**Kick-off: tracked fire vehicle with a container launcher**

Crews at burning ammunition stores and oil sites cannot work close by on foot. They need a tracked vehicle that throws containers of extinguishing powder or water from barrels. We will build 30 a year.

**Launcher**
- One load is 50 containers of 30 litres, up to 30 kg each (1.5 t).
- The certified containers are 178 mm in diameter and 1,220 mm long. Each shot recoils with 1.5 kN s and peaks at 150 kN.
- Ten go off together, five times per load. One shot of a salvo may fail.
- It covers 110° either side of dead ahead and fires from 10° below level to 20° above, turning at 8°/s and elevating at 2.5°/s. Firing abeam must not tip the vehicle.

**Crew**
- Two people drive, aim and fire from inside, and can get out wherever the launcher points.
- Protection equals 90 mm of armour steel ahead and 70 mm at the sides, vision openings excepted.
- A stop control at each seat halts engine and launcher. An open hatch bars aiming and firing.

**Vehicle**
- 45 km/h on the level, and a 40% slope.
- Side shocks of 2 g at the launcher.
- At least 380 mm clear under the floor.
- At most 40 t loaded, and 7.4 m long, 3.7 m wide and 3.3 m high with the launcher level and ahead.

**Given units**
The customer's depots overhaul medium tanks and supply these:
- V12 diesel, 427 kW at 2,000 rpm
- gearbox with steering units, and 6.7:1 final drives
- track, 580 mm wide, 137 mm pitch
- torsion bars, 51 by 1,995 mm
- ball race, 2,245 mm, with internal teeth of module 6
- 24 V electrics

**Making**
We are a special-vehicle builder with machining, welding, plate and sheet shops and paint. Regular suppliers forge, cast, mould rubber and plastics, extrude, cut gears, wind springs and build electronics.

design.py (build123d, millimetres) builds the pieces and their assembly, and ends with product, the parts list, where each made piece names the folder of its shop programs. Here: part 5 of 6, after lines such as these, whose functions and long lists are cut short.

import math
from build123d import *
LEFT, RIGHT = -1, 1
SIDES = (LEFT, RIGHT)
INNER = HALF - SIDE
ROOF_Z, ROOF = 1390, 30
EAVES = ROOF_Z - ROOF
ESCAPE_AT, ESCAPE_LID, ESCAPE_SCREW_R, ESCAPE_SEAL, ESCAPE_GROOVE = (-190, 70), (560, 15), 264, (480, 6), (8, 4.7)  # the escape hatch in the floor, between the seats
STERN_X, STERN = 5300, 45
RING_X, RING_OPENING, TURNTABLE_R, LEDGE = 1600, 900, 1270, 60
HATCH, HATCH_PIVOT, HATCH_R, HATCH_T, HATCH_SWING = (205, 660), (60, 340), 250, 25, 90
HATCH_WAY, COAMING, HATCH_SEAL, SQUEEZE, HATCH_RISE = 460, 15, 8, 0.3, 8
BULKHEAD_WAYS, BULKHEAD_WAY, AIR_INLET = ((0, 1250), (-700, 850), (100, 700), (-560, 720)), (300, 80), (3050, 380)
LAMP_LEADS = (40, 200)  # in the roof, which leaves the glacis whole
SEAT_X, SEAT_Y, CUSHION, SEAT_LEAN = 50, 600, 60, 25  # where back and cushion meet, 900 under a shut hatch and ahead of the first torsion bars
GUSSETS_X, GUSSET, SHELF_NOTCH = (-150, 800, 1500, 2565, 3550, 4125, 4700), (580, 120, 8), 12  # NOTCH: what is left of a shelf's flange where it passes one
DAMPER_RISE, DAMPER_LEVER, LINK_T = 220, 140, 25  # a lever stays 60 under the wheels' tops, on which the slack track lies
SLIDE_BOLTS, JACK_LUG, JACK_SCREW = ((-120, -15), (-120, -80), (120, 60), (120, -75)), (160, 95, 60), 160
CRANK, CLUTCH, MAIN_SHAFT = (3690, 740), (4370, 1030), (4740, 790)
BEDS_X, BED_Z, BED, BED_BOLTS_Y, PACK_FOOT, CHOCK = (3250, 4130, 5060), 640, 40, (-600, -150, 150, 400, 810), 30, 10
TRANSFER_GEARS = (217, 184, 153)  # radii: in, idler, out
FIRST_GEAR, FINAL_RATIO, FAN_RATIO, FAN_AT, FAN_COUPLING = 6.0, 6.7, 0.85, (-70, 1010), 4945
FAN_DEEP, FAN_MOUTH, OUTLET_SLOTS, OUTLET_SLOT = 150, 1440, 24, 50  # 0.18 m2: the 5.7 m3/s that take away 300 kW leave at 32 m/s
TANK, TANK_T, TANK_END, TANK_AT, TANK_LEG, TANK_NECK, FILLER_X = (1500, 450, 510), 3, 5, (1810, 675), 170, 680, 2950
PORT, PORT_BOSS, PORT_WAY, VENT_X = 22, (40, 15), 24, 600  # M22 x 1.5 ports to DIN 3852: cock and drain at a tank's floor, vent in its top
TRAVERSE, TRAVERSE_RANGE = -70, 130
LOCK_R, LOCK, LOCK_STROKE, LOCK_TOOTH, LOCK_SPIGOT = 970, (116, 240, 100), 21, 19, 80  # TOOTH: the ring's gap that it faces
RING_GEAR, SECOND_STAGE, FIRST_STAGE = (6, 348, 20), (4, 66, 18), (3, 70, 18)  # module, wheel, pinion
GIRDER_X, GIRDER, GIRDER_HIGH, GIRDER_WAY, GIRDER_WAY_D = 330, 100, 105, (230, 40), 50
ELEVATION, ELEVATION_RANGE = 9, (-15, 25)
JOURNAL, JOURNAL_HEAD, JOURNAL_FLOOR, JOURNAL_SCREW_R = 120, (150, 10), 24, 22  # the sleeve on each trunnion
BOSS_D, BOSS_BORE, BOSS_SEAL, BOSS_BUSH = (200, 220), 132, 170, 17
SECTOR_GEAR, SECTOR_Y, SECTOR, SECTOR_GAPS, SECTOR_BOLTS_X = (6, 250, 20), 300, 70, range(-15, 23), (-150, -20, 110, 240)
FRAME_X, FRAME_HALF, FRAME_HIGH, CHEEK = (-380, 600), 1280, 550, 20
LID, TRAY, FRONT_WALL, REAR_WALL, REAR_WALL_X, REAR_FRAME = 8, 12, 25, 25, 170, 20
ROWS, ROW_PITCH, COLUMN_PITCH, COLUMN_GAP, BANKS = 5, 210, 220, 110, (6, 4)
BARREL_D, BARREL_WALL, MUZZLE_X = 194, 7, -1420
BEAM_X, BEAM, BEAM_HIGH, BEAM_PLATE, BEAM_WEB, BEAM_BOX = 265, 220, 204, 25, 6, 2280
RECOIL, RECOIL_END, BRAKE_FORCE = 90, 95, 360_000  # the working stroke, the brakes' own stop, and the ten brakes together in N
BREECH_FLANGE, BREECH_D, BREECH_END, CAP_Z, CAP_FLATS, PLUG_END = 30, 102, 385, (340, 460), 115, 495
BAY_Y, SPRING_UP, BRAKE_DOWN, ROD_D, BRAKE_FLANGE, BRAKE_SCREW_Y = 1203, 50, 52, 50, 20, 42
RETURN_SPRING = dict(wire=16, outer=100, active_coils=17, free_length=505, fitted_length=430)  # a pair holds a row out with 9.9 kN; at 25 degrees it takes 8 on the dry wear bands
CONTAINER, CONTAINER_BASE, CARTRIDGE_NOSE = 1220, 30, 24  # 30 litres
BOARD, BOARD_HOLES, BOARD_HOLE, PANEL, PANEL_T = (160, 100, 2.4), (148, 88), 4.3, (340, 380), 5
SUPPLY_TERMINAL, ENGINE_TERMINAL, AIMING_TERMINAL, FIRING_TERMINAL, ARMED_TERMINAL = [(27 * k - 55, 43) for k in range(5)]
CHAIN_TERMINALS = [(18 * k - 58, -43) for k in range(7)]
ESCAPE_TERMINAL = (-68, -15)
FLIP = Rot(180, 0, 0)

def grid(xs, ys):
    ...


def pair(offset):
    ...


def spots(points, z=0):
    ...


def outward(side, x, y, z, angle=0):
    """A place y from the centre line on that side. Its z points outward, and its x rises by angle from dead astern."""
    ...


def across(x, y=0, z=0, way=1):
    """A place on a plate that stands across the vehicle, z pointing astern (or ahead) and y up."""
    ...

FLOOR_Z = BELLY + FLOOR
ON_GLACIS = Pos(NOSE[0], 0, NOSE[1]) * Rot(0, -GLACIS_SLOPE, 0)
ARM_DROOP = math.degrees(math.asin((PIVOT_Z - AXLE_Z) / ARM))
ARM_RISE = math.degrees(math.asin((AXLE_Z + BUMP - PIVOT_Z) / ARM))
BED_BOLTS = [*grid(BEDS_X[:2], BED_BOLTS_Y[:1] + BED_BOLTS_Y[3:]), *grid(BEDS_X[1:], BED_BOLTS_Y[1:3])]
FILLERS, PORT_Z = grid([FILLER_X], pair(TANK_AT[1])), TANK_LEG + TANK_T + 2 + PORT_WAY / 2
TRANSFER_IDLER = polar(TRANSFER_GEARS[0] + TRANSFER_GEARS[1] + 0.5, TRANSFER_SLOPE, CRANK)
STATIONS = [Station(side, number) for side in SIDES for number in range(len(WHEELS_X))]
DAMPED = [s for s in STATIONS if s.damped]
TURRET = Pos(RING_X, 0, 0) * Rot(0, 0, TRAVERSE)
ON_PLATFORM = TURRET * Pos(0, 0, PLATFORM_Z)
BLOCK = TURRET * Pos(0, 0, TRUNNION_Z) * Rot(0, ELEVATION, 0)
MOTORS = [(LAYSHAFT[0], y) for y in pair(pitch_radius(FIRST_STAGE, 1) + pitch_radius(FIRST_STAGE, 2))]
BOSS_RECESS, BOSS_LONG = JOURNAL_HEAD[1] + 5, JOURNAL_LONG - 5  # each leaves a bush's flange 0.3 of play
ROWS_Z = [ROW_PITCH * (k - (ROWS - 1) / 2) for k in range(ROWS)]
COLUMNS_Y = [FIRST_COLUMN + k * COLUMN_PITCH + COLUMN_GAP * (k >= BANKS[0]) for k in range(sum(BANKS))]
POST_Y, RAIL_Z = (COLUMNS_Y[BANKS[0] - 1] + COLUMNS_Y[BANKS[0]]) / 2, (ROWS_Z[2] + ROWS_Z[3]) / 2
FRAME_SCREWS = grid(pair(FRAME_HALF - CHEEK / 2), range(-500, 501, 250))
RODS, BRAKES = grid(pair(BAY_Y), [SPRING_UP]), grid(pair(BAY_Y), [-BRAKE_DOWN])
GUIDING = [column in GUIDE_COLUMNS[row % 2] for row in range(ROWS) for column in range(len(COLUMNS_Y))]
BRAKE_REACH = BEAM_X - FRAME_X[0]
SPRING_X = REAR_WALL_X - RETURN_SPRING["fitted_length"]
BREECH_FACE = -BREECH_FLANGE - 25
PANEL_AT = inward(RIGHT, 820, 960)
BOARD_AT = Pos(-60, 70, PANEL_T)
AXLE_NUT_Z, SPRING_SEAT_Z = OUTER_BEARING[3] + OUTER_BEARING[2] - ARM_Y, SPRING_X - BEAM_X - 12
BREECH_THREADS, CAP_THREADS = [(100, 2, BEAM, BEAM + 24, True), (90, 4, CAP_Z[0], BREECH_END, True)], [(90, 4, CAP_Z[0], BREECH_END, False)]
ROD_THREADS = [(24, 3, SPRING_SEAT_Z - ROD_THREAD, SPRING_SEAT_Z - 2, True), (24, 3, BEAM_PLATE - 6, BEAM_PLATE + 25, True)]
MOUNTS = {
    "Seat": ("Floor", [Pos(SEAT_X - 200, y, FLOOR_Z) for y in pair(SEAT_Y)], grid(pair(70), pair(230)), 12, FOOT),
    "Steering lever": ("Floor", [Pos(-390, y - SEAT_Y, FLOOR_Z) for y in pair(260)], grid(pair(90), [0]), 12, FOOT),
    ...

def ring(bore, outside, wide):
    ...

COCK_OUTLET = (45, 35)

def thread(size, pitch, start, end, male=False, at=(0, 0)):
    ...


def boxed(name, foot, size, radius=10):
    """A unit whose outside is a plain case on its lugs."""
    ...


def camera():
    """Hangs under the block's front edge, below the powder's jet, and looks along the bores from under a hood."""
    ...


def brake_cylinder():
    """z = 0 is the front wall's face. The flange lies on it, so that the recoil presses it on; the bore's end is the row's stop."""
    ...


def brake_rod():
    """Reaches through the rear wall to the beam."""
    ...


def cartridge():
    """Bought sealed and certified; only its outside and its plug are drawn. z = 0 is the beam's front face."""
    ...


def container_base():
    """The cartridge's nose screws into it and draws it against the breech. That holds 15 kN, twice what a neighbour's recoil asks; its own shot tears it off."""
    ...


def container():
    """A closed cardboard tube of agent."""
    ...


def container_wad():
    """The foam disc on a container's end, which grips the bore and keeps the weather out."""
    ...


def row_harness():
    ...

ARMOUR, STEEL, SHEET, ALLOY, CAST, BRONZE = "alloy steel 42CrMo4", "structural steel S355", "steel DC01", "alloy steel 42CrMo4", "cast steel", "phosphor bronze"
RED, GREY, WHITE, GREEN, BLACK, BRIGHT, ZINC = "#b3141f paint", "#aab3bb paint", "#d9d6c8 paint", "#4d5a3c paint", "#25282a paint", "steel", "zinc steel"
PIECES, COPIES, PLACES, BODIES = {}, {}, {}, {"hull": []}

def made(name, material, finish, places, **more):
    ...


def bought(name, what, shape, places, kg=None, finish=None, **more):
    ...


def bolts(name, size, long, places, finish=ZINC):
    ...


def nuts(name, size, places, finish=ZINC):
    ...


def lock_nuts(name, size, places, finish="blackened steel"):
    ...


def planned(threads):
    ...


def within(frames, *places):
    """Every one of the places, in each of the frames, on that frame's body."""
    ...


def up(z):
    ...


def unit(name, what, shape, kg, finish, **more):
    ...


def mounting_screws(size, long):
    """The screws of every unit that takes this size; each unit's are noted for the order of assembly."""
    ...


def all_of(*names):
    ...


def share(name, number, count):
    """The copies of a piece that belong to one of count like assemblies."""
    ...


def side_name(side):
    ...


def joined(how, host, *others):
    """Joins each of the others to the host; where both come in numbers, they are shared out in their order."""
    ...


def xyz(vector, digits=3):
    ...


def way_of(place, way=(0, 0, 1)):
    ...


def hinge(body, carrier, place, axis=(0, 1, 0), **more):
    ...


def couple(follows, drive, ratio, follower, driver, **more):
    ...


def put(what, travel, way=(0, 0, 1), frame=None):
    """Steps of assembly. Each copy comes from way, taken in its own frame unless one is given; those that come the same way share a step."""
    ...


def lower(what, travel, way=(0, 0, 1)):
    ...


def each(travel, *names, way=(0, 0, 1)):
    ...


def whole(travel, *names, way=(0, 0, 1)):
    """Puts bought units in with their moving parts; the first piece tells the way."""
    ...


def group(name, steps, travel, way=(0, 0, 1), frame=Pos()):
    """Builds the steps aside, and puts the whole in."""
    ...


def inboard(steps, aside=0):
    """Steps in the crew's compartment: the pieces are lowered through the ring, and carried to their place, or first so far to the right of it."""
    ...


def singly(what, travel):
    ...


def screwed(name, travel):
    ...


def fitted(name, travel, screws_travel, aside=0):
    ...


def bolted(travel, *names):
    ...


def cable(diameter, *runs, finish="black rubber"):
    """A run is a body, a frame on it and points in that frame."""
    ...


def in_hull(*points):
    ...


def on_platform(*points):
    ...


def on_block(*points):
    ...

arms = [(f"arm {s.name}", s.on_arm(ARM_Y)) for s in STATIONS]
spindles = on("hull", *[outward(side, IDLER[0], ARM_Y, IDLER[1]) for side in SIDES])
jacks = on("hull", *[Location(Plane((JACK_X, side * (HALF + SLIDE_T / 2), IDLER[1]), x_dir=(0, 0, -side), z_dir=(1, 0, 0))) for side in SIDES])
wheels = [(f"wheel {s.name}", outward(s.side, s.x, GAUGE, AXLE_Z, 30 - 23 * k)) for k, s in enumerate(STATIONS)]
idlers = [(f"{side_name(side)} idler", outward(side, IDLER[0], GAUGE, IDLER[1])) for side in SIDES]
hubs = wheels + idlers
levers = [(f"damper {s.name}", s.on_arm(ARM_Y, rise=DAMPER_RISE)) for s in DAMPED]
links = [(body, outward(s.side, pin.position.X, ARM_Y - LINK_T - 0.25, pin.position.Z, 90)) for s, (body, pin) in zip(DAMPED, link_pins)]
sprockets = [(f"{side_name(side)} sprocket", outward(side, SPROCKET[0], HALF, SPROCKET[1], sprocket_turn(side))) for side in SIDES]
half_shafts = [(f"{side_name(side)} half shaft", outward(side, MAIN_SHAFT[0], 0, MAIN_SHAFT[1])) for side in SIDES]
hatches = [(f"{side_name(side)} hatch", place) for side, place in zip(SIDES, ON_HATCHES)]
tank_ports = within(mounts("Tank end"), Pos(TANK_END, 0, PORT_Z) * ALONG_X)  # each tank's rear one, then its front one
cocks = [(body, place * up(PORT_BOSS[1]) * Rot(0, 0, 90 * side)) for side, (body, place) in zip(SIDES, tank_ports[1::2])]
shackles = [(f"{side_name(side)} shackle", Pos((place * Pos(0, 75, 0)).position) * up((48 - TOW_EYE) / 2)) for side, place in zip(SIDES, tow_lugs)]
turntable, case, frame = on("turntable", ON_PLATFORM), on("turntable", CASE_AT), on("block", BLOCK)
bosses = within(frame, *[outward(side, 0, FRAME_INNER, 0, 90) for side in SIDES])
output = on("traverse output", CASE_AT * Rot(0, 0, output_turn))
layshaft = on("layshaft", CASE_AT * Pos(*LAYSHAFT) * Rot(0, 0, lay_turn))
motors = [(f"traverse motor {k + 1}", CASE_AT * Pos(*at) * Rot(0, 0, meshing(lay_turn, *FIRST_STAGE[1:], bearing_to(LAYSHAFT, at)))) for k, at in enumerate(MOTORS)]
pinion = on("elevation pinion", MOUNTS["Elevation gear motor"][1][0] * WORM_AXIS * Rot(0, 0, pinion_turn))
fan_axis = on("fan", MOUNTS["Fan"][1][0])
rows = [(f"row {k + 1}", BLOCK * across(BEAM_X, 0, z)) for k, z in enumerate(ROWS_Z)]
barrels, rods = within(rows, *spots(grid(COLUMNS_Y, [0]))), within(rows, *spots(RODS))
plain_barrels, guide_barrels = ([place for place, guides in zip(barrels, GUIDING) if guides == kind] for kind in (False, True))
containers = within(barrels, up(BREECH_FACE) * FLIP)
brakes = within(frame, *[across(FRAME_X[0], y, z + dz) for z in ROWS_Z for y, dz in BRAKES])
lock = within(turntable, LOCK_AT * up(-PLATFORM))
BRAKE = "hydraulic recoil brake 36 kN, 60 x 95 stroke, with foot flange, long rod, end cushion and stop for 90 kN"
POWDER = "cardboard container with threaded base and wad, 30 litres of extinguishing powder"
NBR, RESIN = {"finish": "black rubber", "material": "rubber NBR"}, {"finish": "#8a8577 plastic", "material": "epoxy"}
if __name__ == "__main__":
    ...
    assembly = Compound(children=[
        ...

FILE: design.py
        *bought("Trunnion face seal", "axial face seal 150 x 170 x 6", ring(JOURNAL_HEAD[0] - 0.4, BOSS_SEAL, 6), within(bosses, up(BOSS_LONG)), **NBR),  # Trunnion face seal
        *bought("Trunnion seal", "shaft seal DIN 3760 150x170x10", ring(JOURNAL_HEAD[0], BOSS_SEAL, JOURNAL_HEAD[1]), bosses, 0.1, **NBR),  # Trunnion seal
        *made("Lifting pin", STEEL, RED, within(frame, *[outward(side, x, FRAME_HALF + 35, FRAME_HIGH - 90) * FLIP for side in SIDES for x in (FRAME_X[0] + 50, FRAME_X[1] - 70)])),  # Lifting pin
        *made("Rear frame", STEEL, RED, within(frame, across(FRAME_X[1]))),  # Rear frame
        *bolts("Frame screw", 10, 40, within(frame, *[across(FRAME_X[1] + REAR_FRAME, y, z) for y, z in FRAME_SCREWS]), RED),  # Frame screw
        *unit("Camera", "aiming camera 24 V 5 W, IP67, with hood and wiper", camera(), 1.5, BLACK),  # Camera
        *unit("Tilt sensor", "inclinometer 24 V", boxed("Tilt sensor", (50, 135), (60, 80, 40)), 0.4, BLACK),  # Tilt sensor

        # The five rows
        *made("Row beam", STEEL, RED, rows),  # Row beam
        *made("Beam back", STEEL, RED, within(rows, up(BEAM - BEAM_PLATE))),  # Beam back
        *made("Beam web", STEEL, RED, within(rows, *[Pos(0, side * (BEAM_HIGH / 2 - 5), BEAM / 2) * Rot(90 * side, 0, 0) for side in SIDES])),  # Beam web
        *made("Barrel", STEEL, GREY, within(plain_barrels, up(MUZZLE_X - BEAM_X))),  # Barrel
        *made("Breech", STEEL, "#2c312c paint", plain_barrels, threads=planned(BREECH_THREADS)),  # Breech
        *made("Guide barrel", ALLOY, GREY, within(guide_barrels, up(MUZZLE_X - BEAM_X))),  # Guide barrel
        *made("Guide breech", ALLOY, "#2c312c paint", guide_barrels, threads=planned(BREECH_THREADS)),  # Guide breech
        *lock_nuts("Breech nut", 100, within(barrels, up(BEAM))),  # Breech nut
        *made("Breech cap", "steel C45", "#2c312c paint", barrels, threads=planned(CAP_THREADS)),  # Breech cap
        *bought("Cartridge", "certified cartridge with electric igniter and plug", cartridge(), barrels, 1.8, BLACK, threads=[thread(CARTRIDGE_NOSE, 3, BREECH_FACE, BREECH_FACE - 22, True)]),  # Cartridge
        *bought("Container", POWDER, container(), containers, 25, "#b79b6c paint", material="card"),  # Container
        *bought("Container base", POWDER, container_base(), containers, 0.3, "white plastic", material="HDPE", threads=[thread(CARTRIDGE_NOSE, 3, 0, CONTAINER_BASE - 3)]),  # Container base
        *bought("Container wad", POWDER, container_wad(), within(containers, up(CONTAINER)), finish="#b79b6c paint", material="foam"),  # Container wad
        *unit("Row harness", "shielded ten-way harness strip with keyed sockets", row_harness(), 2, BLACK),  # Row harness
        *made("Spring rod", ALLOY, BRIGHT, rods, threads=planned(ROD_THREADS)),  # Spring rod
        *made("Return spring", "spring steel", BLACK, within(frame, *[across(SPRING_X, y, z + dz) for z in ROWS_Z for y, dz in RODS])),  # Return spring
        *made("Spring seat", STEEL, ZINC, within(rods, up(SPRING_SEAT_Z))),  # Spring seat
        *nuts("Rod nut", 24, within(rods, up(SPRING_SEAT_Z) * FLIP)),  # Rod nut
        *nuts("Beam nut", 24, within(rods, up(BEAM_PLATE))),  # Beam nut
        *bought("Recoil brake", BRAKE, brake_cylinder(), brakes, 2.8, BLACK),  # Recoil brake
        *bolts("Brake screw", 10, 40, within(brakes, *[spot * FLIP for spot in spots(grid(pair(BRAKE_SCREW_Y), [0]), -BRAKE_FLANGE)])),  # Brake screw
        *bought("Brake rod", BRAKE, brake_rod(), within(rows, *spots(BRAKES, -BRAKE_REACH)), 2.7, "chrome", threads=[thread(20, 2.5, BRAKE_REACH + BEAM_PLATE - 5, BRAKE_REACH + BEAM_PLATE + 21, True)]),  # Brake rod
        *nuts("Brake nut", 20, within(rows, *spots(BRAKES, BEAM_PLATE))),  # Brake nut

        # The screws of all that stands on lugs
        *mounting_screws(4, 12),  # Screw M4 x 12
        *mounting_screws(8, 20),  # Screw M8 x 20
        *mounting_screws(8, 75),  # Screw M8 x 75
        *mounting_screws(12, 25),  # Screw M12 x 25
        *mounting_screws(16, 45),  # Screw M16 x 45
    ])


    AHEAD, ASTERN, DOWN, SIDEWAYS = (-1, 0, 0), (1, 0, 0), (0, 0, -1), (0, 1, 0)
    hull_sides, shelves, discs = all_of("Left side", "Right side"), all_of("Left shelf", "Right shelf"), all_of("Wheel disc", "Idler disc")
    walls, ribs = all_of("Front wall", "Rear wall"), ("Front rib", "Middle rib", "Rear rib")
    hands = {1: iter(COPIES["Right-hand torsion bar"]), -1: iter(COPIES["Left-hand torsion bar"])}
    bars, spindle_copies = [next(hands[s.hand]) for s in STATIONS], all_of("Stub axle", "Idler axle")
    arm_bushes, lever_bushes = COPIES["Pin bush"][:2 * len(DAMPED)], COPIES["Pin bush"][2 * len(DAMPED):]
    arm_nipples, boss_nipples = COPIES["Grease nipple"][:len(arms)], COPIES["Grease nipple"][len(arms):]
    tubes, breeches = ([next(kinds[guides]) for guides in GUIDING] for kinds in ([iter(COPIES[name]), iter(COPIES["Guide " + name.lower()])] for name in ("Barrel", "Breech")))
    beds = [COPIES["Engine bed"][BEDS_X.index(x)] for x, _ in BED_BOLTS]
    end_bosses, vent_bosses = COPIES["Tank boss"][:len(tank_ports)], COPIES["Tank boss"][len(tank_ports):]

    # The bolts of ball race, trunnion sleeves, idler slides, final drives, sprockets and wheels are class 10.9, and the others 8.8.
    # The platform's M24 bolts are drawn to 240 kN, which puts 19 MPa on the grout. A salvo lifts each end of the front girder with 310 kN, and the two bolts there stay under their 293 kN proof load.
    joins = [
        *joined("weld", "Floor", hull_sides, "Chin plate", "Stern", "Bulkhead", "Engine bed", "Bar anchor"),
        *joined("weld", hull_sides, "Glacis", "Chin plate", "Stern", "Bulkhead", "Roof", "Ring ledge", "Arm bracket", "Bump stop", "Jack lug", "Gusset"),
        *joined("weld", hull_sides[::-1], "Bar anchor"), *joined("weld", share("Arm bracket", 1, 2) + share("Arm bracket", 0, 2), "Bar anchor"),
        *joined("weld", "Glacis", "Chin plate", "Roof", "Splash board", "Lamp boss", "Lamp hoop"),
        *joined("weld", "Roof", "Bulkhead", "Ring ledge", "Hatch coaming", "Gear guard"),
        *joined("weld", "Chin plate", "Tow lug"), *joined("weld", "Escape hatch", "Escape handle"), *joined("press", "Roof", "Grommet"), *joined("press", "Bulkhead", "Bulkhead grommet"), *joined("glue", "Hatch coaming", "Hatch seal"),
        *joined("weld", "Lamp hoop", COPIES["Guard rod"][4:]), *joined("weld", "Left side", "Exhaust pipe"),
        *joined("glue", "Exhaust pipe", "Exhaust packing"), *joined("press", "Floor", "Flue packing"), *joined("tie", "Engine", "Exhaust lagging"),
        *joined("weld", shelves, "Gusset", "Skirt rail", "Mudguard", "Stowage box"),
        *joined("weld", "Mudguard", "Outer cheek", COPIES["Guard rod"][:4]), *joined("weld", COPIES["Mudguard"][::2], "Inner cheek"),
        *joined("weld", "Stowage box", "Box rib", "Box latch"), *joined("rests", "Stowage box", "Box lid"),
        *joined("press", "Arm bracket", "Arm bush"), *joined("press", COPIES["Arm bush"][::2], "Arm seal"),
        *joined("press", [arm for s, arm in zip(STATIONS, COPIES["Arm"]) if s.damped], arm_bushes), *joined("press", "Damper lever", lever_bushes),
        *joined("press", bars, "Bar anchor", "Arm pivot"),  # its serrations are tapped in with the arm hanging, and the plug shuts it in
        *joined("weld", "Arm", "Arm pivot"), *joined("weld", all_of("Arm", "Idler slide"), spindle_copies),
        *joined("press", spindle_copies, "Inner bearing cone", "Outer bearing cone"), *joined("press", "Wheel hub", "Inner bearing cup", "Outer bearing cup", "Hub seal"),
        *joined("overmould", "Wheel disc", "Tyre"),
        *joined("press", hull_sides, "Final drive dowel"), *joined("press", "Platform", "Elevation dowel", "Access plug"),
        *joined("press", beds, "Bed dowel"), *joined("glue", "Roof", "Roof grout"), *joined("glue", "Platform", "Platform grout"), *joined("glue", "Turning race", "Inner dam", "Outer dam"),
        *joined("weld", "Tank shell", "Tank end", "Tank side", "Tank neck", "Tank baffle"), *joined("weld", "Tank side", "Tank end"),
        *joined("weld", [COPIES["Tank end"][k] for k in (1, 0, 3, 2)], "Tank brace"), *joined("weld", "Tank end", end_bosses), *joined("weld", "Tank shell", vent_bosses), *joined("clamp", "Tank neck", "Neck connector"),
        *joined("weld", "Platform", "Ring drum", "Support", "Girder", *ribs), *joined("weld", "Support", *ribs, "Girder", COPIES["Girder"][::-1]),
        *joined("press", "Platform", "Platform grommet"), *joined("press", "Girder", "Girder grommet"),
        *joined("press", "Output shaft", "Output wheel", "Output bearing cone", "Upper output cone"), *joined("press", "Layshaft", "Lay wheel", "Lay bearing cone", "Upper lay cone"),
        *joined("press", "Traverse base", "Output bearing cup", "Lay bearing cup"), *joined("press", "Traverse lid", "Upper output cup", "Upper lay cup"), *joined("press", "Motor shaft", "Motor pinion"),
        *joined("press", "Traverse base", "Case dowel", "Output seal"),
        *joined("weld", "Block side", "Block tray", "Block lid", "Front wall", "Rear wall", "Trunnion boss", "Lifting pin"), *joined("weld", walls, "Block tray", "Block lid"),
        *joined("press", walls, "Guide dowel"), *joined("press", "Guide sleeve", "Wear band", "Wiper"),
        *joined("press", "Trunnion boss", "Trunnion bush", "Trunnion seal"), *joined("press", COPIES["Trunnion bush"][::2], "Trunnion face seal"),
        *joined("weld", "Beam web", "Row beam", "Beam back"), *joined("weld", breeches, tubes), *joined("press", tubes, "Container wad"),
    ]

    swing, vertical, trunnion_axis, bore_axis = round(ARM_DROOP + ARM_RISE, 2), (0, 0, 1), way_of(TURRET, SIDEWAYS), way_of(BLOCK, ASTERN)
    joints = [
        hinge("turntable", "hull", ON_PLATFORM, vertical, range=[-TRAVERSE_RANGE - TRAVERSE, TRAVERSE_RANGE - TRAVERSE]),
        hinge("block", "turntable", BLOCK, trunnion_axis, range=[limit - ELEVATION for limit in ELEVATION_RANGE]),
        *[{"name": body, "type": "slide", "on": "block", "moves": body, "at": xyz(place.position), "axis": bore_axis, "range": [0, RECOIL_END], "holds_by": "load"} for body, place in rows],
        {"name": "lock", "type": "slide", "on": "turntable", "moves": "lock", "at": xyz(lock[0][1].position), "axis": way_of(lock[0][1], ASTERN), "range": [0, LOCK_STROKE]},
        *[hinge(body, "turntable", place, vertical) for body, place in output + layshaft + motors],
        hinge("elevation pinion", "turntable", pinion[0][1], trunnion_axis),
        *[hinge(body, "hull", place) for body, place in sprockets + idlers + half_shafts],
        *[hinge(body, "hull", Pos(x, 0, z)) for body, (x, z) in (("main shaft", MAIN_SHAFT), ("clutch shaft", CLUTCH), ("transfer idler", TRANSFER_IDLER), ("crankshaft", CRANK))],
        hinge("fan", "hull", fan_axis[0][1], ASTERN),
        *[hinge(body, "hull", place, (0, -s.way, 0), range=[0, swing], flexes=bar) for s, (body, place), bar in zip(STATIONS, arms, bars)],
        *[hinge(body, arm, place) for (body, place), (arm, _) in zip(wheels, arms)],
        *[hinge(body, "hull", place, (0, -s.way, 0), range=[0, swing]) for s, (body, place) in zip(DAMPED, levers)],
        *[hinge(body, f"arm {s.name}", place, (0, s.way, 0), range=[0, swing]) for s, (body, place) in zip(DAMPED, links)],
        *[hinge(body, "hull", place, vertical, type="turn-slide", range={"slide": [0, HATCH_RISE], "turn": sorted([0, side * HATCH_SWING])}, after={body + ".slide": HATCH_RISE}, holds_by=list(catch))
          for side, (body, place), catch in zip(SIDES, hatches, zip(COPIES["Hatch pivot"], COPIES["Hatch post"]))],
        *[hinge(body, "hull", place, slack=True) for body, place in shackles],
    ]
    chains = {side: f"{side_name(side).title()} track-1" for side in SIDES}
    stops = [
        *[{"joint": body, "at": swing, "between": [arm, stop]} for (body, _), arm, stop in zip(arms, COPIES["Arm"], COPIES["Bump stop"])],
        *[{"joint": body, "at": 0, "between": [tyre, chains[s.side]]} for s, (body, _), tyre in zip(STATIONS, arms, COPIES["Tyre"][::2])],
        *[{"joint": body, "at": 0, "between": [rod, "Rear wall-1"]} for (body, _), rod in zip(rows, COPIES["Spring rod"][::2])],
        *[{"joint": body, "at": RECOIL_END, "between": [rod, cylinder]} for (body, _), rod, cylinder in zip(rows, COPIES["Brake rod"][::2], COPIES["Recoil brake"][::2])],
        *[{"joint": "lock", "at": at, "between": ["Lock comb-1", "Turntable lock-1"]} for at in (0, LOCK_STROKE)],
        *[{"joint": f"{body}.{move}", "at": at, "between": [post, pivot]} for side, (body, _), post, pivot in zip(SIDES, hatches, COPIES["Hatch post"], COPIES["Hatch pivot"])
          for move, end in (("slide", HATCH_RISE), ("turn", side * HATCH_SWING)) for at in (0, end)],
    ]
    loops = [{"between": [link, lever], "at": xyz((place * Pos(DAMPER_RISE, 0, 0)).position), "axis": list(SIDEWAYS)} for (link, place), (lever, _) in zip(links, levers)]
    runners = list(zip([s.side for s in STATIONS] + list(SIDES), hubs, COPIES["Tyre"][::2] + COPIES["Idler disc"][::2]))
    couples = [
        couple("traverse output", "turntable", -RING_GEAR[1] / RING_GEAR[2], "Aiming pinion-1", "Toothed race-1"),
        couple("layshaft", "traverse output", -SECOND_STAGE[1] / SECOND_STAGE[2], "Layshaft-1", "Output wheel-1"),
        *[couple(body, "layshaft", -FIRST_STAGE[1] / FIRST_STAGE[2], gear, "Lay wheel-1") for (body, _), gear in zip(motors, COPIES["Motor pinion"])],
        couple("elevation pinion", "block", -SECTOR_GEAR[1] / SECTOR_GEAR[2], "Elevating pinion-1", "Sector-1"),
        couple("left half shaft", "left sprocket", -FINAL_RATIO, "Final drive input-1", "Final drive output-1", unit=True),
        couple("main shaft", "left half shaft", 1, "Main shaft-1", "Steering drum-1", unit=True),
        couple("right half shaft", "main shaft", 1, "Steering drum-2", "Main shaft-1", unit=True),
        couple("right sprocket", "right half shaft", -1 / FINAL_RATIO, "Final drive output-2", "Final drive input-2", unit=True),
        couple("clutch shaft", "main shaft", -FIRST_GEAR, "Clutch shaft-1", "Main shaft-1", unit=True),
        couple("fan", "clutch shaft", FAN_RATIO, "Fan drive-1", "Clutch shaft-1", unit=True),
        couple("transfer idler", "clutch shaft", -TRANSFER_GEARS[2] / TRANSFER_GEARS[1], "Transfer idler-1", "Transfer output-1", unit=True),
        couple("crankshaft", "transfer idler", -TRANSFER_GEARS[1] / TRANSFER_GEARS[0], "Transfer input-1", "Transfer idler-1", unit=True),
        *[{"follows": body, "drive": f"{side_name(side)} sprocket", "between": [rim, COPIES["Sprocket ring"][2 * (side == RIGHT) + (rim in COPIES["Idler disc"])]], "belt": chains[side]} for side, (body, _), rim in runners],
    ]
    springs = [{"copy": copy, "from": ["block", xyz((PLACES[copy] * up(RETURN_SPRING["fitted_length"])).position)], "to": [body, xyz(PLACES[copy].position)]}
               for copy, (body, _) in zip(COPIES["Return spring"], rods)]

    # Both sprockets together: 427 kW at 2000 rpm and 2250 N m at the most, through 0.7 x 6.0 x 6.7, less a tenth. That is first gear, 7.6 km/h; top gear gives 470 rpm, or 50 km/h.
    # To turn, a steering unit slows its side to 1:1.42, or brakes it. The couples are those of running straight in first gear, with one drive for both tracks
    # Traverse: two motors of 2.4 N m through 7 x 3.89 x 3.67 x 17.4 = 1737. Elevation: 5.7 N m through 480 x 12.5 = 6000, of which the worm passes 45%; the controller's 150 A set its peak.
    drives = [
        {"joint": "left sprocket", "by": ["Engine-1", "Crankshaft-1"], "rated": 52000, "peak": 57000, "speed": 425, "brake": True},
        {"joint": "turntable", "by": ["Traverse motor-1", "Motor shaft-1"], "rated": 6400, "peak": 13000, "speed": 10, "brake": True},
        {"joint": "block", "by": ["Elevation gear motor-1", "Elevation shaft-1"], "rated": 15000, "peak": 25000, "speed": 3, "brake": True},
        {"joint": "lock", "by": ["Turntable lock-1", "Lock comb-1"], "rated": 1000, "peak": 2000, "speed": 20, "brake": True},
    ]

    def arm_steps(k):
        arm, pivot, spindle = ([COPIES[name][k]] for name in ("Arm", "Arm pivot", "Stub axle"))
        steps = put(arm, 100) + put(pivot, 100, DOWN) + put(spindle, 100)
        if STATIONS[k].damped:
            inner, outer = share(arm_bushes, DAMPED.index(STATIONS[k]), len(DAMPED))
            steps += put([inner], 40, DOWN) + put([outer], 40)
        return group(arms[k][0], steps, 300, frame=arms[k][1])

    def slide_steps(k):
        slide, spindle, screw, nut = ([COPIES[name][k]] for name in ("Idler slide", "Idler axle", "Jack screw", "Jack nut"))
        return (group(f"idler slide {k + 1}", put(slide, 100) + put(spindle, 130), 100, frame=spindles[k][1])
                + group(f"jack screw {k + 1}", put(screw, 100) + put(nut, JACK_SCREW, DOWN), 110, frame=jacks[k][1]))

    def boss_steps(k):
        """The inner bush, its seal and the sleeve go in through the rear wall's nearest barrel hole, and aside into the boss."""
        outer, inner = share("Trunnion bush", k, 2)
        moves = [way_of(BLOCK, move) for move in ((0, -SIDES[k] * 240, 0), (750, 0, 0))]
        inside = [{"put": [copy], "path": moves} for copy in (inner, COPIES["Trunnion seal"][k], COPIES["Trunnion sleeve"][k])]
        return put([outer], 40) + put([COPIES["Trunnion face seal"][k]], 20) + put([boss_nipples[k]], 20) + inside

    def guide_steps(wall, travel):
        """The sleeves of the front wall, 0, or of the rear wall, 1."""
        sleeves, wipers, bands, screws, dowels = (share(name, wall, 2) for name in ("Guide sleeve", "Wiper", "Wear band", "Guide screw", "Guide dowel"))
        steps = [step for sleeve, wiper, band in zip(sleeves, wipers, bands)
                 for step in group(f"lined {sleeve}", put([sleeve], 50) + put([wiper], 50, DOWN) + put([band], 50, DOWN), travel, frame=PLACES[sleeve])]
        return steps + put(screws, 70) + put(dowels, 70)

    def cardan_steps(end):
        """The screws at the fan, 0, or at the gearbox, 1, come down beside the shaft and go in between its flanges."""
        return [{"put": [copy], "path": [way_of(PLACES[copy], (0, 0, 45)), [0, math.copysign(60, PLACES[copy].position.Y - FAN_AT[0]), 0], [0, 0, 700]]} for copy in share("Cardan screw", end, 2)]

    def poured(name):
        return [{"put": [copy], "in_place": "poured"} for copy in COPIES[name]]

    def hub_steps(k):
        hub, seal, cup, cone, screws, locks = (share(name, k, len(hubs)) for name in ("Wheel hub", "Hub seal", "Inner bearing cup", "Inner bearing cone", "Wheel bolt", "Wheel nut"))
        steps = put(hub, 100) + whole(100, cup, cone, way=DOWN) + put(seal, 50, DOWN)
        for disc, tyre in zip(share(discs, k, len(hubs)), share("Tyre", k, len(wheels)) or (None, None)):
            steps += group(f"tyred {disc}", put([disc], 100) + put([tyre], 250), 250, frame=PLACES[disc]) if tyre else put([disc], 250)
        return group(hubs[k][0], steps + put(screws, 250) + put(locks, 250), 450, frame=hubs[k][1])

    def sprocket_steps(k):
        hub, rings, screws = (share(name, k, 2) for name in ("Sprocket hub", "Sprocket ring", "Sprocket bolt"))
        return group(sprockets[k][0], put(hub, 100) + put(rings[:1], 60, DOWN) + put(rings[1:], 60) + put(screws, 90), 600, frame=sprockets[k][1])

    def shelf_steps(k):
        """A shelf comes in under its gussets, and rises against them."""
        name, (shelf, rail) = f"{side_name(SIDES[k])} shelf", (share(name, k, 2) for name in (shelves, "Skirt rail"))
        return [{"group": name, "steps": lower(shelf, 100) + lower(rail, 100, DOWN)}, {"put": ["@" + name], "path": [[0, 0, -SHELF_NOTCH - 2], [0, SIDES[k] * 800, 0]]}]

    def guard_steps(k):
        crown, plate, edge = ([COPIES[name][k]] for name in ("Mudguard", "Outer cheek", "Guard rod"))
        return group(f"mudguard {k + 1}", put(crown, 100) + lower(plate, 400, DOWN) + put(edge, 50, AHEAD), 700)

    def tank_steps(k):
        shell, baffles, ends, side, braces, neck, ports, vent = (share(name, k, 2) for name in ("Tank shell", "Tank baffle", "Tank end", "Tank side", "Tank brace", "Tank neck", end_bosses, vent_bosses))
        fittings = [copy for name in ("Fuel cock", "Tank plug", "Vent union", "Neck connector") for copy in share(name, k, 2)]
        way_in = [[0, 0, 150], [RING_X - TANK_AT[0], -SIDES[k] * TANK_AT[1], 0], [0, 0, 900]]
        steps = put(shell, 100) + lower(baffles, 500, SIDEWAYS) + put(ends, 100, ASTERN) + put(side, 100, DOWN) + lower(braces, 300, DOWN) + put(neck + ports + vent, 50) + put(fittings, 50)
        return [{"group": f"tank {k + 1}", "steps": steps}, {"put": [f"@tank {k + 1}"], "path": way_in}]

    def row_steps(k):
        beam, webs, back, own_tubes, plugs, locks, guides, guide_nuts, strip, screws = (share(name, k, ROWS) for name in (
            "Row beam", "Beam web", "Beam back", tubes, breeches, "Breech nut", "Spring rod", "Beam nut", "Row harness", "Row harness screws"))
        steps = put(beam, 100) + put(webs, 50, DOWN) + put(back, 100)
        for tube, plug in zip(own_tubes, plugs):
            steps += group(f"welded {tube}", put([plug], 100) + put([tube], 60, DOWN), BREECH_END + 50, DOWN, PLACES[plug])
        return group(rows[k][0], steps + put(locks, 200) + put(guides, 60, DOWN) + put(guide_nuts, 60) + put(strip, 50) + put(screws, 50), 2200, frame=rows[k][1])

    def repeated(steps, count):
        return [step for k in range(count) for step in steps(k)]

    order = [
        *lower("Floor", 100), *lower("Engine bed", 300), *lower("Bulkhead", 1000), *lower("Stern", 200, ASTERN), *put("Chin plate", 300, DOWN), *put("Glacis", 300),
        *put("Left side", 200), *put("Right side", 200, DOWN), *lower("Roof", 200), *put("Ring ledge", 300, SIDEWAYS),
        *each(300, "Hatch coaming", "Gear guard", "Splash board", "Lamp boss", "Lamp hoop", "Arm bracket", "Bump stop", "Exhaust pipe"), *put("Jack lug", 200, SIDEWAYS), *put("Gusset", 100, ASTERN), *lower(COPIES["Guard rod"][4:], 100), *put("Tow lug", 200, SIDEWAYS),
        *inboard(singly("Bar anchor", 200)), *each(40, "Exhaust packing", "Bulkhead grommet"),
        *put(COPIES["Inner cheek"][:1], 50), *put(COPIES["Inner cheek"][1:], 50, DOWN), *put("Cheek bolt", 40),
        # Suspension and wheels
        *put(COPIES["Arm bush"][::2], 80), *each(20, "Arm seal", arm_nipples), *inboard(singly(COPIES["Arm bush"][1::2], 80) + whole(200, "Damper", "Damper shaft") + screwed("Damper", 150)),
        *repeated(arm_steps, len(arms)), *inboard([step for copy in COPIES["Pivot washer"] for step in put([copy], 40, DOWN)] + singly("Pivot nut", 40)),
        *put(bars, 2100), *put("Bar plug", 80), *[step for k, (body, place) in enumerate(levers) for step in group(body, put([COPIES["Damper lever"][k]], 40) + put([lever_bushes[k]], 40), 80, frame=place)],
        *each(80, "Lever washer", "Lever nut"), *lower("Damper link", 400, DOWN), *each(120, "Arm pin", "Lever pin"),
        *repeated(slide_steps, 2), *each(160, "Slide washer", "Slide bolt"),
        *repeated(hub_steps, len(hubs)), *whole(120, "Outer bearing cup", "Outer bearing cone"), *each(120, "Axle nut", "Hub cap", "Cap screw"),
        # Power pack, final drives and tracks
        *put("Oil tank", 1000), *put("Oil tank screws", 900), *put("Chock", 800), *each(40, "Drain valve", "Bilge plug"),
        *group("power pack", [*whole(100, "Gearbox", "Main shaft", "Clutch shaft", "Clutch", "Fan drive", "Steering unit", "Steering drum"), *put("Coupling", 80),
                              *whole(200, "Transfer case", "Transfer input", "Transfer idler", "Transfer output", way=DOWN),
                              {"put": all_of("Engine", "Crankshaft"), "path": [[0, -120, 0], [-900, 0, 0]]}], 1100),
        *whole(400, "Final drive", "Final drive output", "Final drive input"), *each(80, "Final drive dowel", "Final drive bolt"), *each(80, "Bed bolt", "Bed dowel"), {"put": COPIES["Exhaust lagging"], "in_place": "wound"},
        *repeated(sprocket_steps, 2), *each(60, "Sprocket washer", "Sprocket nut"),
        *[{"put": [chain], "in_place": "wound"} for chain in chains.values()],  # laid out, drawn round the wheels and closed with its last pin
        *group("fan", whole(100, "Fan", "Impeller") + put("Cardan shaft", 100) + cardan_steps(0), 800), *cardan_steps(1),
        {"put": COPIES["Fan screws"], "path": [[-FAN_DEEP - 40, 0, 0], [0, 0, 600]]}, *lower("Air cleaner", 500), *put("Air cleaner screws", 80),
        *group("radiator deck", put("Radiator deck", 100) + bolted(150, "Radiator", "Oil cooler", "Header tank"), 300), *each(100, "Engine deck", "Deck bolt"),
        # The crew's compartment
        {"group": "switch panel", "steps": put("Switch panel", 100) + bolted(100, "Master switch", "Contactor", "Firing contactor", "Fuse box") + each(40, "Board post", "Interlock board", "Board screw")},
        {"put": ["@switch panel"], "path": [[0, -INNER, 0], [RING_X - PANEL_AT.position.X, 0, 0], [0, 0, 1000]]}, *inboard(screwed("Switch panel", 120)),
        *inboard(put("Escape seal", 200)), {"group": "escape hatch", "steps": put("Escape hatch", 100) + put("Escape handle", 50)},
        {"put": ["@escape hatch"], "path": [[0, 0, 200], [RING_X - ESCAPE_AT[0], -ESCAPE_AT[1], 200], [0, 0, 1200]]}, *inboard(put("Wing screw", 200)), *fitted("Escape switch", 200, 200),
        *fitted("Pedal box", 140, 140), *fitted("Steering lever", 140, 140, 80), *fitted("Instrument panel", 300, 130), *fitted("Console", 300, 230),
        *inboard(singly("Seat", 130)), *[step for k, side in enumerate(SIDES) for step in inboard(put(share("Seat screws", k, 2), 130), -side * SEAT_Y)], *fitted("Gear lever", 140, 140, 80),
        *put("Flue packing", 40, DOWN), *fitted("Preheater", 170, 260), *fitted("Air bottle", 50, 180), *fitted("Filter unit", 50, 320),
        *repeated(tank_steps, 2), *[{"put": share("Tank end screws", k, 4), "path": [[0, 0, 140], [0, -SIDES[k // 2] * TANK_AT[1], 0], [RING_X - TANK_AT[0] - SIDES[1 - k % 2] * 600, 0, 0], [0, 0, 1000]]} for k in range(4)],
        *fitted("Battery", 300, 300), *bolted(1000, "Ring post"), *whole(300, "Slip ring body", "Slip ring rotor"), *put("Slip ring body screws", 250),
        # The hull's outfit
        *repeated(shelf_steps, 2), *put("Shelf bolt", 700), *put("Stowage box", 300), *put("Box rib", 150), *repeated(guard_steps, 4), *put(COPIES["Skirt"][:1], 50), *put(COPIES["Skirt"][1:], 50, DOWN), *put("Skirt screw", 30),
        *lower("Box lid", 80), *put("Box latch", 50), *put("Nose bolt", 60), *put("Grommet", 60), *lower("Shackle", 150, DOWN), *put("Shackle pin", 200),
        {"put": all_of("Headlight", "Headlight lens"), "path": [[0, 0, 25], [-500, 0, 0]]},
        *bolted(260, "Periscope", "Side lamp", "Tail lamp", "Fuel filler", "Air inlet"), *whole(400, "Hatch pivot", "Hatch post"), *put("Hatch pivot screws", 40), *each(80, "Hatch seal", "Hatch", "Hatch washer", "Hatch nut"),
        # Turntable and aiming drives
        *whole(200, "Toothed race", "Turning race"), *poured("Roof grout"), *put("Race bolt", 150), *each(20, "Inner dam", "Outer dam"),
        *group("turntable", [*put("Platform", 100), *lower("Ring drum", 150, DOWN), *lower("Support", 100), *lower("Girder", 200), *each(100, *ribs, way=ASTERN),
                             *whole(200, "Turntable lock", "Lock comb", way=DOWN), *each(80, "Lock bolt", "Levelling screw")], 200),
        # The turntable stands on its levelling screws, and its bolts are in, waxed and slack, while the bed is poured. When that has set, the screws are eased and the bolts drawn tight
        *each(100, "Platform washer", "Platform bolt"), *poured("Platform grout"), *each(80, "Rotor screw", "Access plug", "Platform grommet", "Girder grommet"),
        *group("traverse gearbox", [
            *each(140, "Traverse base", "Case dowel", "Traverse case"), *whole(120, "Output bearing cup", "Output bearing cone"), *whole(120, "Lay bearing cup", "Lay bearing cone"),
            *group("layshaft", put("Layshaft", 100) + put("Lay key", 20, ASTERN) + put("Lay wheel", 80, DOWN), 120),
            *group("output shaft", put("Output shaft", 100) + put("Output key", 20, ASTERN) + put("Output wheel", 80), 260),
            *[step for k in range(2) for step in group(motors[k][0], whole(100, share("Traverse motor", k, 2), share("Motor shaft", k, 2)) + put(share("Motor pinion", k, 2), 50), 100, DOWN)],
            *put("Traverse motor screws", 400), *whole(40, "Upper output cup", "Upper output cone"), *whole(40, "Upper lay cup", "Upper lay cone"),
            *each(140, "Traverse lid", "Lid screw"), *put("Output seal", 160, DOWN), *put("Pinion key", 20, ASTERN), *put("Aiming pinion", 120, DOWN), *put(COPIES["Pinion nut"][:1], 30)], 420),
        *put("Case pin", 150), *put("Mesh spring", 40), *put("Spring block", 40, AHEAD), *put("Spring block screws", 100),
        *put("Motor shim", 150), *group("elevation drive", whole(100, "Elevation gear motor", "Elevation shaft") + put("Elevating pinion", 120) + put(COPIES["Pinion nut"][1:], 30), 420), *each(80, "Elevation gear motor screws", "Elevation dowel"),
        *bolted(200, "Motor controller", "Lock controller", "Selector", "Junction box"), *put("Hood post", 200), *lower("Hood", 200), *put("Hood screw", 40),
        # The block is built in a fixture, row by row, and craned between its supports
        *group("block", [
            *put("Block tray", 100), *put(walls, 100, vertical, BLOCK), *put(COPIES["Block side"][:1], 100), *put(COPIES["Block side"][1:], 100, DOWN),
            *each(100, "Block lid", "Trunnion boss"), *put("Lifting pin", 50, DOWN), *put("Sector shim", 50, DOWN), *put("Sector", 100, ASTERN),
            {"put": COPIES["Sector bolt"], "path": [way_of(BLOCK, move) for move in ((0, 0, 130), (0, COLUMNS_Y[BANKS[0]] - SECTOR_Y, 0), (900, 0, 0))]},  # through the nearest barrel hole
            *repeated(boss_steps, 2), *guide_steps(1, 100), *repeated(row_steps, ROWS), *guide_steps(0, 1100),
            *whole(750, "Recoil brake", "Brake rod", way=DOWN), *each(60, "Brake screw", "Brake nut"), *put("Return spring", 650, DOWN), *put("Spring seat", 150, DOWN), *put("Rod nut", 150),
            *put("Rear frame", 150), *put("Frame screw", 60), *bolted(100, "Camera", "Tilt sensor")], 900),
        *lower("Trunnion shim", 250), *each(130, "Trunnion", "Trunnion bolt", "Sleeve screw"),
        # Loading
        *whole(1900, "Container", "Container base", "Container wad"), *put("Cartridge", 720), *put("Breech cap", 300),
    ]

    #   main rail: four 12 V 140 Ah batteries, two in series twice, and the 6.5 kW generator; master switch 500 A; 95 mm2 to the starter and generator.
    #   aiming rail: 200 A fuse, contactor, 2 x 50 mm2, slip ring 2 x 200 A; 170 A rated, and 300 A for the moment in which all motors start.
    #     controller 1 (150 A, fused 100 A): both traverse motors (40 A each) and their brakes, 2 x 16 mm2 with a brake pair to each.
    #     lock controller (fused 5 A), fed from controller 1's supply terminals in 2 x 2.5 mm2, with the bus and the enable: the turntable lock's actuator (3 A).
    #     controller 2 (150 A, fused 100 A): the elevation motor (90 A) with its brake, encoder and limit switches, 2 x 25 mm2 with a brake pair and a screened signal bundle.
    #     A travel limit switch goes to its controller, and bars only the way that leads further out. Without power the brakes are released, and the motors and the lock wound, by hand.
    #   firing rail: from the aiming contactor through a 10 A fuse, the firing contactor and the slip ring's 2 x 10 A to the selector, in 2.5 mm2; both contactors must be in.
    #     From there through the junction box and five shielded row cables to the harness strips, and a lead to each cartridge. The board's red lamp shows this rail itself.
    #   control rail: 5 A in the fuse box, and 3.15 A, slow, on the interlock board, whose chain of contacts feeds the coils directly, with no relay:
    #     both stop buttons -> the engine's fuel solenoid (0.7 A); then the three hatch switches -> the aiming contactor (0.5 A) and, on a core of its own, the controllers' enable;
    #     then the arming key, the lock's switch and the fire-zone cams -> the firing contactor (0.2 A). A stop button so stops the engine and the aiming motors, and closes their brakes.
    #     Quick fuses stand in the chain, 1.25 A behind the solenoid's tap and 0.4 A before the wires to lock and cams: an earth on the launcher leaves the engine running.
    #     Fire zone: under -10 degrees the lowest row's jets would strike the vehicle, so the elevation drive's cam opens there; the slip ring's cam bridges it only within 5 degrees of abeam.
    #   signals: the console's joystick, monitor and firing switches, the controllers' bus and enable, lock and cam switches, inclinometer and camera share the slip ring's 18 ways; its encoder reports to the console.
    #   services, through the fuse box: the driver's panel with lamps, preheater, and the engine's harness (starter solenoid, speed, oil and water senders), 20 A on 25; the console, 1.7 A on 2;
    #     the blower, 35 A on 50. The cooling fan is driven by the gearbox.
    def left_run(k, to_stern=True):
        """Along the left tank, through the bulkhead, and past the engine well under its exhaust; k counts the cables, which lie in two layers of four."""
        step, layer = 12 * (k % 4), 14 * (k // 4)
        way = [(1040, step - 420, 850 + layer), (2550, step - 420, 850 + layer), (2750, step - 500, 850 + layer), (2950, step - 720, 845 + layer), (3100, step - 795, 843 + layer), (3180, step - 805, 843 + layer)]
        return way + [(3300, step - 850, 790 + layer), (3450, step - 880, 740 + layer), (4100, step - 880, 740 + layer), (4220 - layer, step - 875, 800 + layer), (4280 - layer, step - 865, 930)] * to_stern

    def pedal_run(k):
        """From the pedal box, inboard of the driver's levers, and over the first torsion bars."""
        step = 14 * k
        return [tuple((MOUNTS["Pedal box"][1][0] * Pos(20 - step, 200, 50)).position), (-620 - step, step - 290, 655), (-400, step - 205, 660), (130, step - 195, 650), (600, step - 250, 700)]

    def terminal(x, y):
        return tuple((PANEL_AT * BOARD_AT * Pos(x, y, 15 + BOARD[2])).position)

    def row_cable(k):
        """From the junction box, in a loop that is long enough for the whole elevation, up the block's corner to a row."""
        y, (body, _), z = 11 * k - 1400, rows[k], ROWS_Z[k]
        return cable(10, on_platform((550, y, 0), (650, y, 0), (735, y - 35, 60), (745, y - 70, 160), (680, y - 45, 235), (600, y + 45, 240)),
                     on_block((655, y + 110, -520), (650, y + 120, z - 55), (645, -1190, z - 35), (595, -1160, z - 40)),
                     (body, BLOCK, (BEAM_X + BEAM + 14, -1120, z - 72), (BEAM_X + BEAM + 5, -COLUMNS_Y[-1] - 30, z - 84)))

    lead = [(20, -84, BEAM + 12), (55, -80, BEAM + 14), (80, -60, BEAM + 18), (88, -45, BEAM + 50), (76, -40, PLUG_END - 30), (45, -20, PLUG_END + 35), (8, -3, PLUG_END + 30), (0, 0, PLUG_END)]
    cables = [
        *[cable(18, in_hull((x, -130, 690), (x, -110, 760), (x, 0, 800), (x, 110, 760), (x, 130, 690))) for x in (1300, 1940)],
        *[cable(18, in_hull((x, -130, 690), (x, -150, 760), (x, -240, 800), (x, -325, 730), (x, -340, 600), (x, -340, FLOOR_Z))) for x in (820, 2420)],
        cable(18, in_hull((820, 130, 690), (825, 160, 770), (840, 300, 830), (880, 650, 870), (880, 835, 870)), finish="red rubber"),
        cable(18, in_hull((2420, 130, 690), (2400, 150, 770), (2250, 300, 800), (1150, 330, 800), (950, 480, 830), (915, 700, 870), (915, 835, 870)), finish="red rubber"),
        cable(18, in_hull((915, 835, 910), (915, 700, 910), (960, 480, 880), (1150, 360, 850), (2500, 330, 850), (2800, 160, 720), (3100, 110, 700), (3300, 110, 705), (3455, 110, 720)), finish="red rubber"),
        cable(14, in_hull((860, 875, 890), (790, 875, 890)), finish="red rubber"),
        cable(20, in_hull((750, 840, 890), (755, 700, 920), (900, 420, 960), (1400, 230, 1020), (1590, 220, 1230), (1600, 160, 1370), (1600, 70, 1390))),
        cable(12, in_hull((915, 875, 935), (915, 875, 985)), finish="red rubber"),
        cable(5, in_hull((905, 875, 1075), (885, 866, 1115), (770, 850, 1125), (712, 865, 1092), terminal(*SUPPLY_TERMINAL))),
        cable(5, in_hull(terminal(*AIMING_TERMINAL), (759, 865, 1070), (748, 845, 1020), (748, 850, 960), (750, 865, 925))),
        cable(5, in_hull(terminal(*FIRING_TERMINAL), (788, 862, 1070), (815, 845, 1020), (815, 852, 920), (812, 875, 835))),
        cable(5, in_hull(terminal(*ARMED_TERMINAL), (815, 865, 1070), (832, 850, 1020), (830, 855, 920), (828, 875, 835))),
        cable(6, in_hull((770, 875, 855), (772, 875, 825), (792, 875, 812))),
        cable(8, in_hull((820, 855, 810), (822, 780, 830), (900, 420, 935), (1400, 250, 990), (1620, 230, 1220), (1630, 150, 1360), (1625, 65, 1380))),
        cable(6, in_hull(terminal(*ENGINE_TERMINAL), (735, 850, 1075), (790, 700, 1020), (970, 470, 900), (1150, 380, 880), (2500, 350, 875), (2800, 180, 735), (3100, 140, 705), (3300, 140, 708), (3455, 140, 720))),
        cable(12, in_hull((15, -880, 940), (300, -850, 960), (800, -690, 920), *left_run(7, False), (3300, -740, 830), (3455, -700, 800))),
        cable(10, in_hull((905, 855, 1055), (895, 780, 1075), (790, 725, 1190), (640, 620, 1320), (640, -700, 1320), (560, -860, 1260), (150, -880, 1060), (15, -880, 1030))),
        cable(8, in_hull((900, 855, 1015), (875, 800, 1025), (640, 785, 1030), (100, 860, 1045), (-65, 875, 1030))),
        cable(12, in_hull((-65, 875, 1046), (100, 860, 1065), (640, 770, 1060), (900, 430, 1000), (1380, 200, 1060), (1480, 120, 1250), (1510, 70, 1390), (1545, 43, 1410))),
        # The chain: driver's button, operator's button, both hatches, arming key, turntable lock, fire-zone cams
        *[cable(6, in_hull(terminal(*at), *way)) for at, way in zip(CHAIN_TERMINALS, [
            [(701, 860, 988), (680, 800, 1080), (655, 770, 1230), (625, 650, 1320), (625, -700, 1320), (550, -860, 1275), (150, -880, 1075), (15, -880, 1050)],
            [(718, 855, 985), (640, 830, 990), (100, 875, 1005), (-65, 875, 1000)],
            [(738, 850, 990), (735, 770, 1120), (600, 620, 1300), (560, 100, 1335), (300, -300, 1320), (200, -345, 1300), (95, -340, 1290)],
            [(757, 850, 990), (750, 760, 1110), (590, 620, 1270), (500, 420, 1315), (200, 350, 1310), (95, 340, 1290)],
            [(772, 840, 985), (640, 812, 1005), (100, 870, 1020), (-65, 875, 1015)],
            [(792, 850, 987), (800, 760, 1010), (905, 440, 1035), (1380, 215, 1095), (1455, 90, 1250), (1480, 30, 1355), (1531, 12, 1370)],
            [(810, 850, 987), (815, 760, 1000), (915, 440, 1020), (1390, 215, 1080), (1470, 100, 1250), (1495, 45, 1365), (1535, 26, 1385)]])],
        # The escape hatch's switch, in series with the other two: down the right side, and under the first torsion bars
        cable(6, in_hull(terminal(*ESCAPE_TERMINAL), (680, 865, 1005), (645, 862, 950), (560, 885, 850), (440, 890, 720), (410, 888, 580), (400, 862, 500), (395, 800, 468),
                         (385, 650, 462), (350, 400, 462), (260, 285, 462), (160, 255, 462), tuple((MOUNTS["Escape switch"][1][0] * Pos(12, 0, 15)).position))),
        cable(10, in_hull((930, 855, 1015), (930, 740, 990), (990, 480, 940), (1150, 400, 920), (2600, 400, 920), (2860, 450, 930))),
        cable(8, in_hull((15, -880, 960), (300, -860, 980), (800, -780, 900), (1030, -380, 780), (2600, -380, 780), (2800, -500, 640), (2900, -540, 580))),
        # Out through the roof and down the glacis, to the nearer headlight and side lamp; from each of them a lead goes on to its fellow
        *[cable(6, in_hull((-235, -880, z), (-290, -840, z), (-320, y - 200, z), (-250, y - 60, 1080), (-100, y, 1195), (5, y, 1265), (LAMP_LEADS[0] - 2, y, 1325),
                           (LAMP_LEADS[0], y, EAVES), (LAMP_LEADS[0], y, ROOF_Z), *over), ("hull", ON_GLACIS, *down))
          for z, y, over, down in [
              (950, LAMP_LEADS[1] + 4, [(36, 208, 1412), (14, 229, 1430), (-22, 264, 1420), (-66, 300, 1403)],
               [(1140, 335, 10), (1060, 350, 10), (950, 352, 10), (870, 420, 10), (770, 475, 14), (700, 480, 28), (647, 480, 41)]),
              (960, LAMP_LEADS[1] - 4, [(36, 199, 1412), (12, 216, 1430), (-26, 249, 1420), (-66, 284, 1403)],
               [(1140, 318, 10), (1060, 333, 10), (950, 333, 10), (885, 300, 10), (817, 227, 30)])]],
        cable(6, ("hull", ON_GLACIS, (632, 498, 50), (690, 545, 45), (705, 600, 40), (690, 655, 45), (632, 702, 50))),
        cable(6, ("hull", ON_GLACIS, (817, 173, 30), (850, 140, 14), (868, 60, 8), (868, -340, 8), (850, -420, 14), (817, -453, 30))),
        cable(6, in_hull((15, -880, 980), (300, -870, 1000), (800, -700, 950), *left_run(6), (4340, -860, 1080), (4500, -860, 1150), (5100, -820, 1200), (5220, -780, 1250), (STERN_X, -780, 1250))),
        cable(6, in_hull((STERN_X - STERN, -770, 1240), (5200, -740, 1215), (5060, -600, 1200), (5060, 600, 1200), (5200, 775, 1250), (STERN_X, 780, 1250))),
        # On the turntable
        cable(18, on_platform((0, 21, -45), (0, 15, 0), (30, 30, 60), (120, 135, 65), (250, 230, 42), (GIRDER_X, 236, 40), (420, 242, 42), (560, 345, 40), (670, 380, 45))),
        cable(18, on_platform((780, 480, 45), (780, 500, 45))),
        cable(8, on_platform((26, 0, -45), (22, -5, 0), (50, 0, 30), (170, 135, 15), (265, 213, 38), (GIRDER_X, 218, 40), (415, 222, 38), (560, 315, 15), (670, 355, 25))),
        cable(8, on_platform((830, 480, 45), (830, 500, 45))),
        *[cable(14, on_platform((670, 440 + 18 * k, 45), (615, 470 + 20 * k, 65), (572 - 18 * k, 545, 30), (570 - 18 * k, 548, -50), (600 - 18 * k, 430, -220), (680, y + 70, -310), (768, y, -325)))
          for k, (_, y) in enumerate(MOTORS[::-1])],
        cable(16, on_platform((670, 590, 45), (620, 590, 65), (565, 575, 30), (558, 574, -50), (450, 540, -200), (198, 465, -260))),
        cable(12, on_platform((60, -32, -41), (200, -110, -55), (560, -290, -100), (692, -330, -70), (708, -334, 10), (710, -347, 60), (712, -385, 80))),
        cable(20, on_platform((745, -385, 110), (740, -347, 80), (732, -347, 0), (715, -377, -85), (540, -590, -120), (485, -688, -60), (479, -708, 25), (490, -810, 60), (530, -1120, 35), (480, -1335, 15))),
        cable(8, on_platform((-26, 0, -45), (-22, 0, 0), (-55, 20, 35), (-180, 170, 20), (-265, 225, 38), (-GIRDER_X, 230, 40), (-470, 230, 30), (-640, 225, 110), (-640, POST_Y, 280)), on_block((-430, POST_Y, -570), (-400, POST_Y, -500), (-400, POST_Y, -420))),
        cable(8, on_block((-400, POST_Y - 20, -420), (-402, POST_Y - 22, -530), (-390, POST_Y - 50, -585), (-330, 95, -600), (-300, 40, -600))),
        cable(8, on_platform((0, -22, -45), (0, -22, 0), (-30, -40, 50), (-120, 20, 65), (-225, 260, 70), (-255, 560, 35), (-170, 860, 35), (-31, LOCK_R - 8, 80))),
        cable(10, on_platform((670, 410, 70), (560, 370, 70), (430, 240, 58), (GIRDER_X + 50, 227, 53.5), (GIRDER_X - 50, 227, 53.5), (245, 250, 65), (238, 330, 75), (238, 640, 60), (225, 730, 40), (200, 750, 35))),
        cable(8, on_platform((100, 770, 35), (55, 790, 45), (25, 860, 70), (12, LOCK_R - 38, 80))),
        *[row_cable(k) for k in range(ROWS)],
        *[cable(4, (body, place, *lead)) for body, place in barrels],
        # Push-pull cables: each steering lever to its steering unit, the gear lever to the gearbox, the clutch pedal, the brake pedal to both steering units' bands, the throttle to the injection pump
        cable(10, in_hull((-330, -860, 510), (-200, -855, 540), (-40, -830, 620), (130, -808, 635), (400, -808, 635), (600, -785, 655), (780, -700, 700), (920, -520, 795), *left_run(0),
                          (4320, -820, 1020), (4390, -680, 1045), (4480, -500, 1040), (4577, -430, 953))),
        cable(10, in_hull((-330, -340, 510), (-200, -335, 530), (0, -325, 585), (130, -320, 598), (600, -315, 605), (740, -370, 720), (900, -405, 830), *left_run(1),
                          (4320, -790, 1050), (4480, -480, 1160), (4660, -300, 1150), (4670, 300, 1130), (4700, 430, 1018))),
        cable(10, in_hull((-90, -250, 510), (20, -255, 570), (130, -262, 602), (600, -280, 630), (740, -350, 780), (900, -392, 850), *left_run(2), (4305, -760, 1065), (4370, -500, 1080), (4400, -330, 1080))),
        cable(10, in_hull(*pedal_run(0), (760, -335, 830), (900, -380, 855), *left_run(3), (4290, -750, 1085), (4315, -480, 1125), (4320, -330, 1130))),
        cable(10, in_hull(*pedal_run(1), (760, -330, 870), (900, -410, 875), *left_run(4), (4305, -835, 1035), (4400, -700, 1075), (4520, -500, 1075), (4625, -430, 990))),
        cable(10, in_hull(*pedal_run(2), (760, -312, 880), (900, -395, 885), *left_run(5), (4310, -800, 1075), (4480, -480, 1185), (4690, -300, 1170), (4710, 300, 1140), (4740, 430, 1021))),
        cable(10, in_hull(*pedal_run(3), (900, -330, 820), (1200, -330, 900), (2550, -320, 930), (2900, -160, 1200), (3150, -100, 1250), (3225, -100, 1275), (3290, -100, 1335), (3400, -100, 1345),
                          (3580, -110, 1310), (3680, -120, 1220), (3690, -120, 1145))),
        # Hoses: filling, fuel from the tanks' cocks, the tanks' vents, the crew's air, coolant, oil from tank to engine to cooler to tank, intake air and starting air. Each end has a union or a clip
        *[cable(36, in_hull((FILLER_X, y, ROOF_Z), (FILLER_X, y, ROOF_Z - 2), (2918, y, 1313), (2840, y, 1283), (2600, y, 1283), (2522, y, 1253), (2490, y, 1178), (2490, y, 1160))) for _, y in FILLERS],
        *[cable(12, in_hull(tuple((cock * Pos(COCK_OUTLET[0], 0, COCK_OUTLET[1])).position), (1005, side * 500, 640), (1030, side * 435, 650), (1120, side * 410, 660), (2560, side * 410, 660),
                            (2750, side * 250 + 30, 675), (2950, y + side * 30, 690), (3100, y, 695), (3300, y, 705), (3455, y, 720))) for side, y, (_, cock) in zip(SIDES, (0, 200), cocks)],
        *[cable(12, in_hull((TANK_AT[0] + VENT_X, side * 675, 1185), (2412, side * 678, 1220), (2450, side * 715, 1275), (2600, side * 735, 1295), (2860, side * 720, 1300), (2942, side * 702, 1345), (FILLER_X, side * 702, ROOF_Z))) for side in SIDES],
        cable(70, in_hull((*AIR_INLET, ROOF_Z), (*AIR_INLET, 1140))),
        *[cable(d, in_hull((4088, y, 1150), (4400, y, 1310))) for d, y in ((50, -620), (50, -480), (25, 370))],
        cable(32, in_hull((4165, -500, 720), (3925, -500, 720))),
        cable(25, in_hull((4400, 410, 1310), (4300, 400, 1310), (4220, 300, 1305), (4215, -150, 1290), (4225, -290, 1260), (4245, -355, 1170), (4255, -370, 1080), (4255, -370, 1000))),
        cable(16, in_hull((4350, -200, 1305), (4400, -200, 1305))),
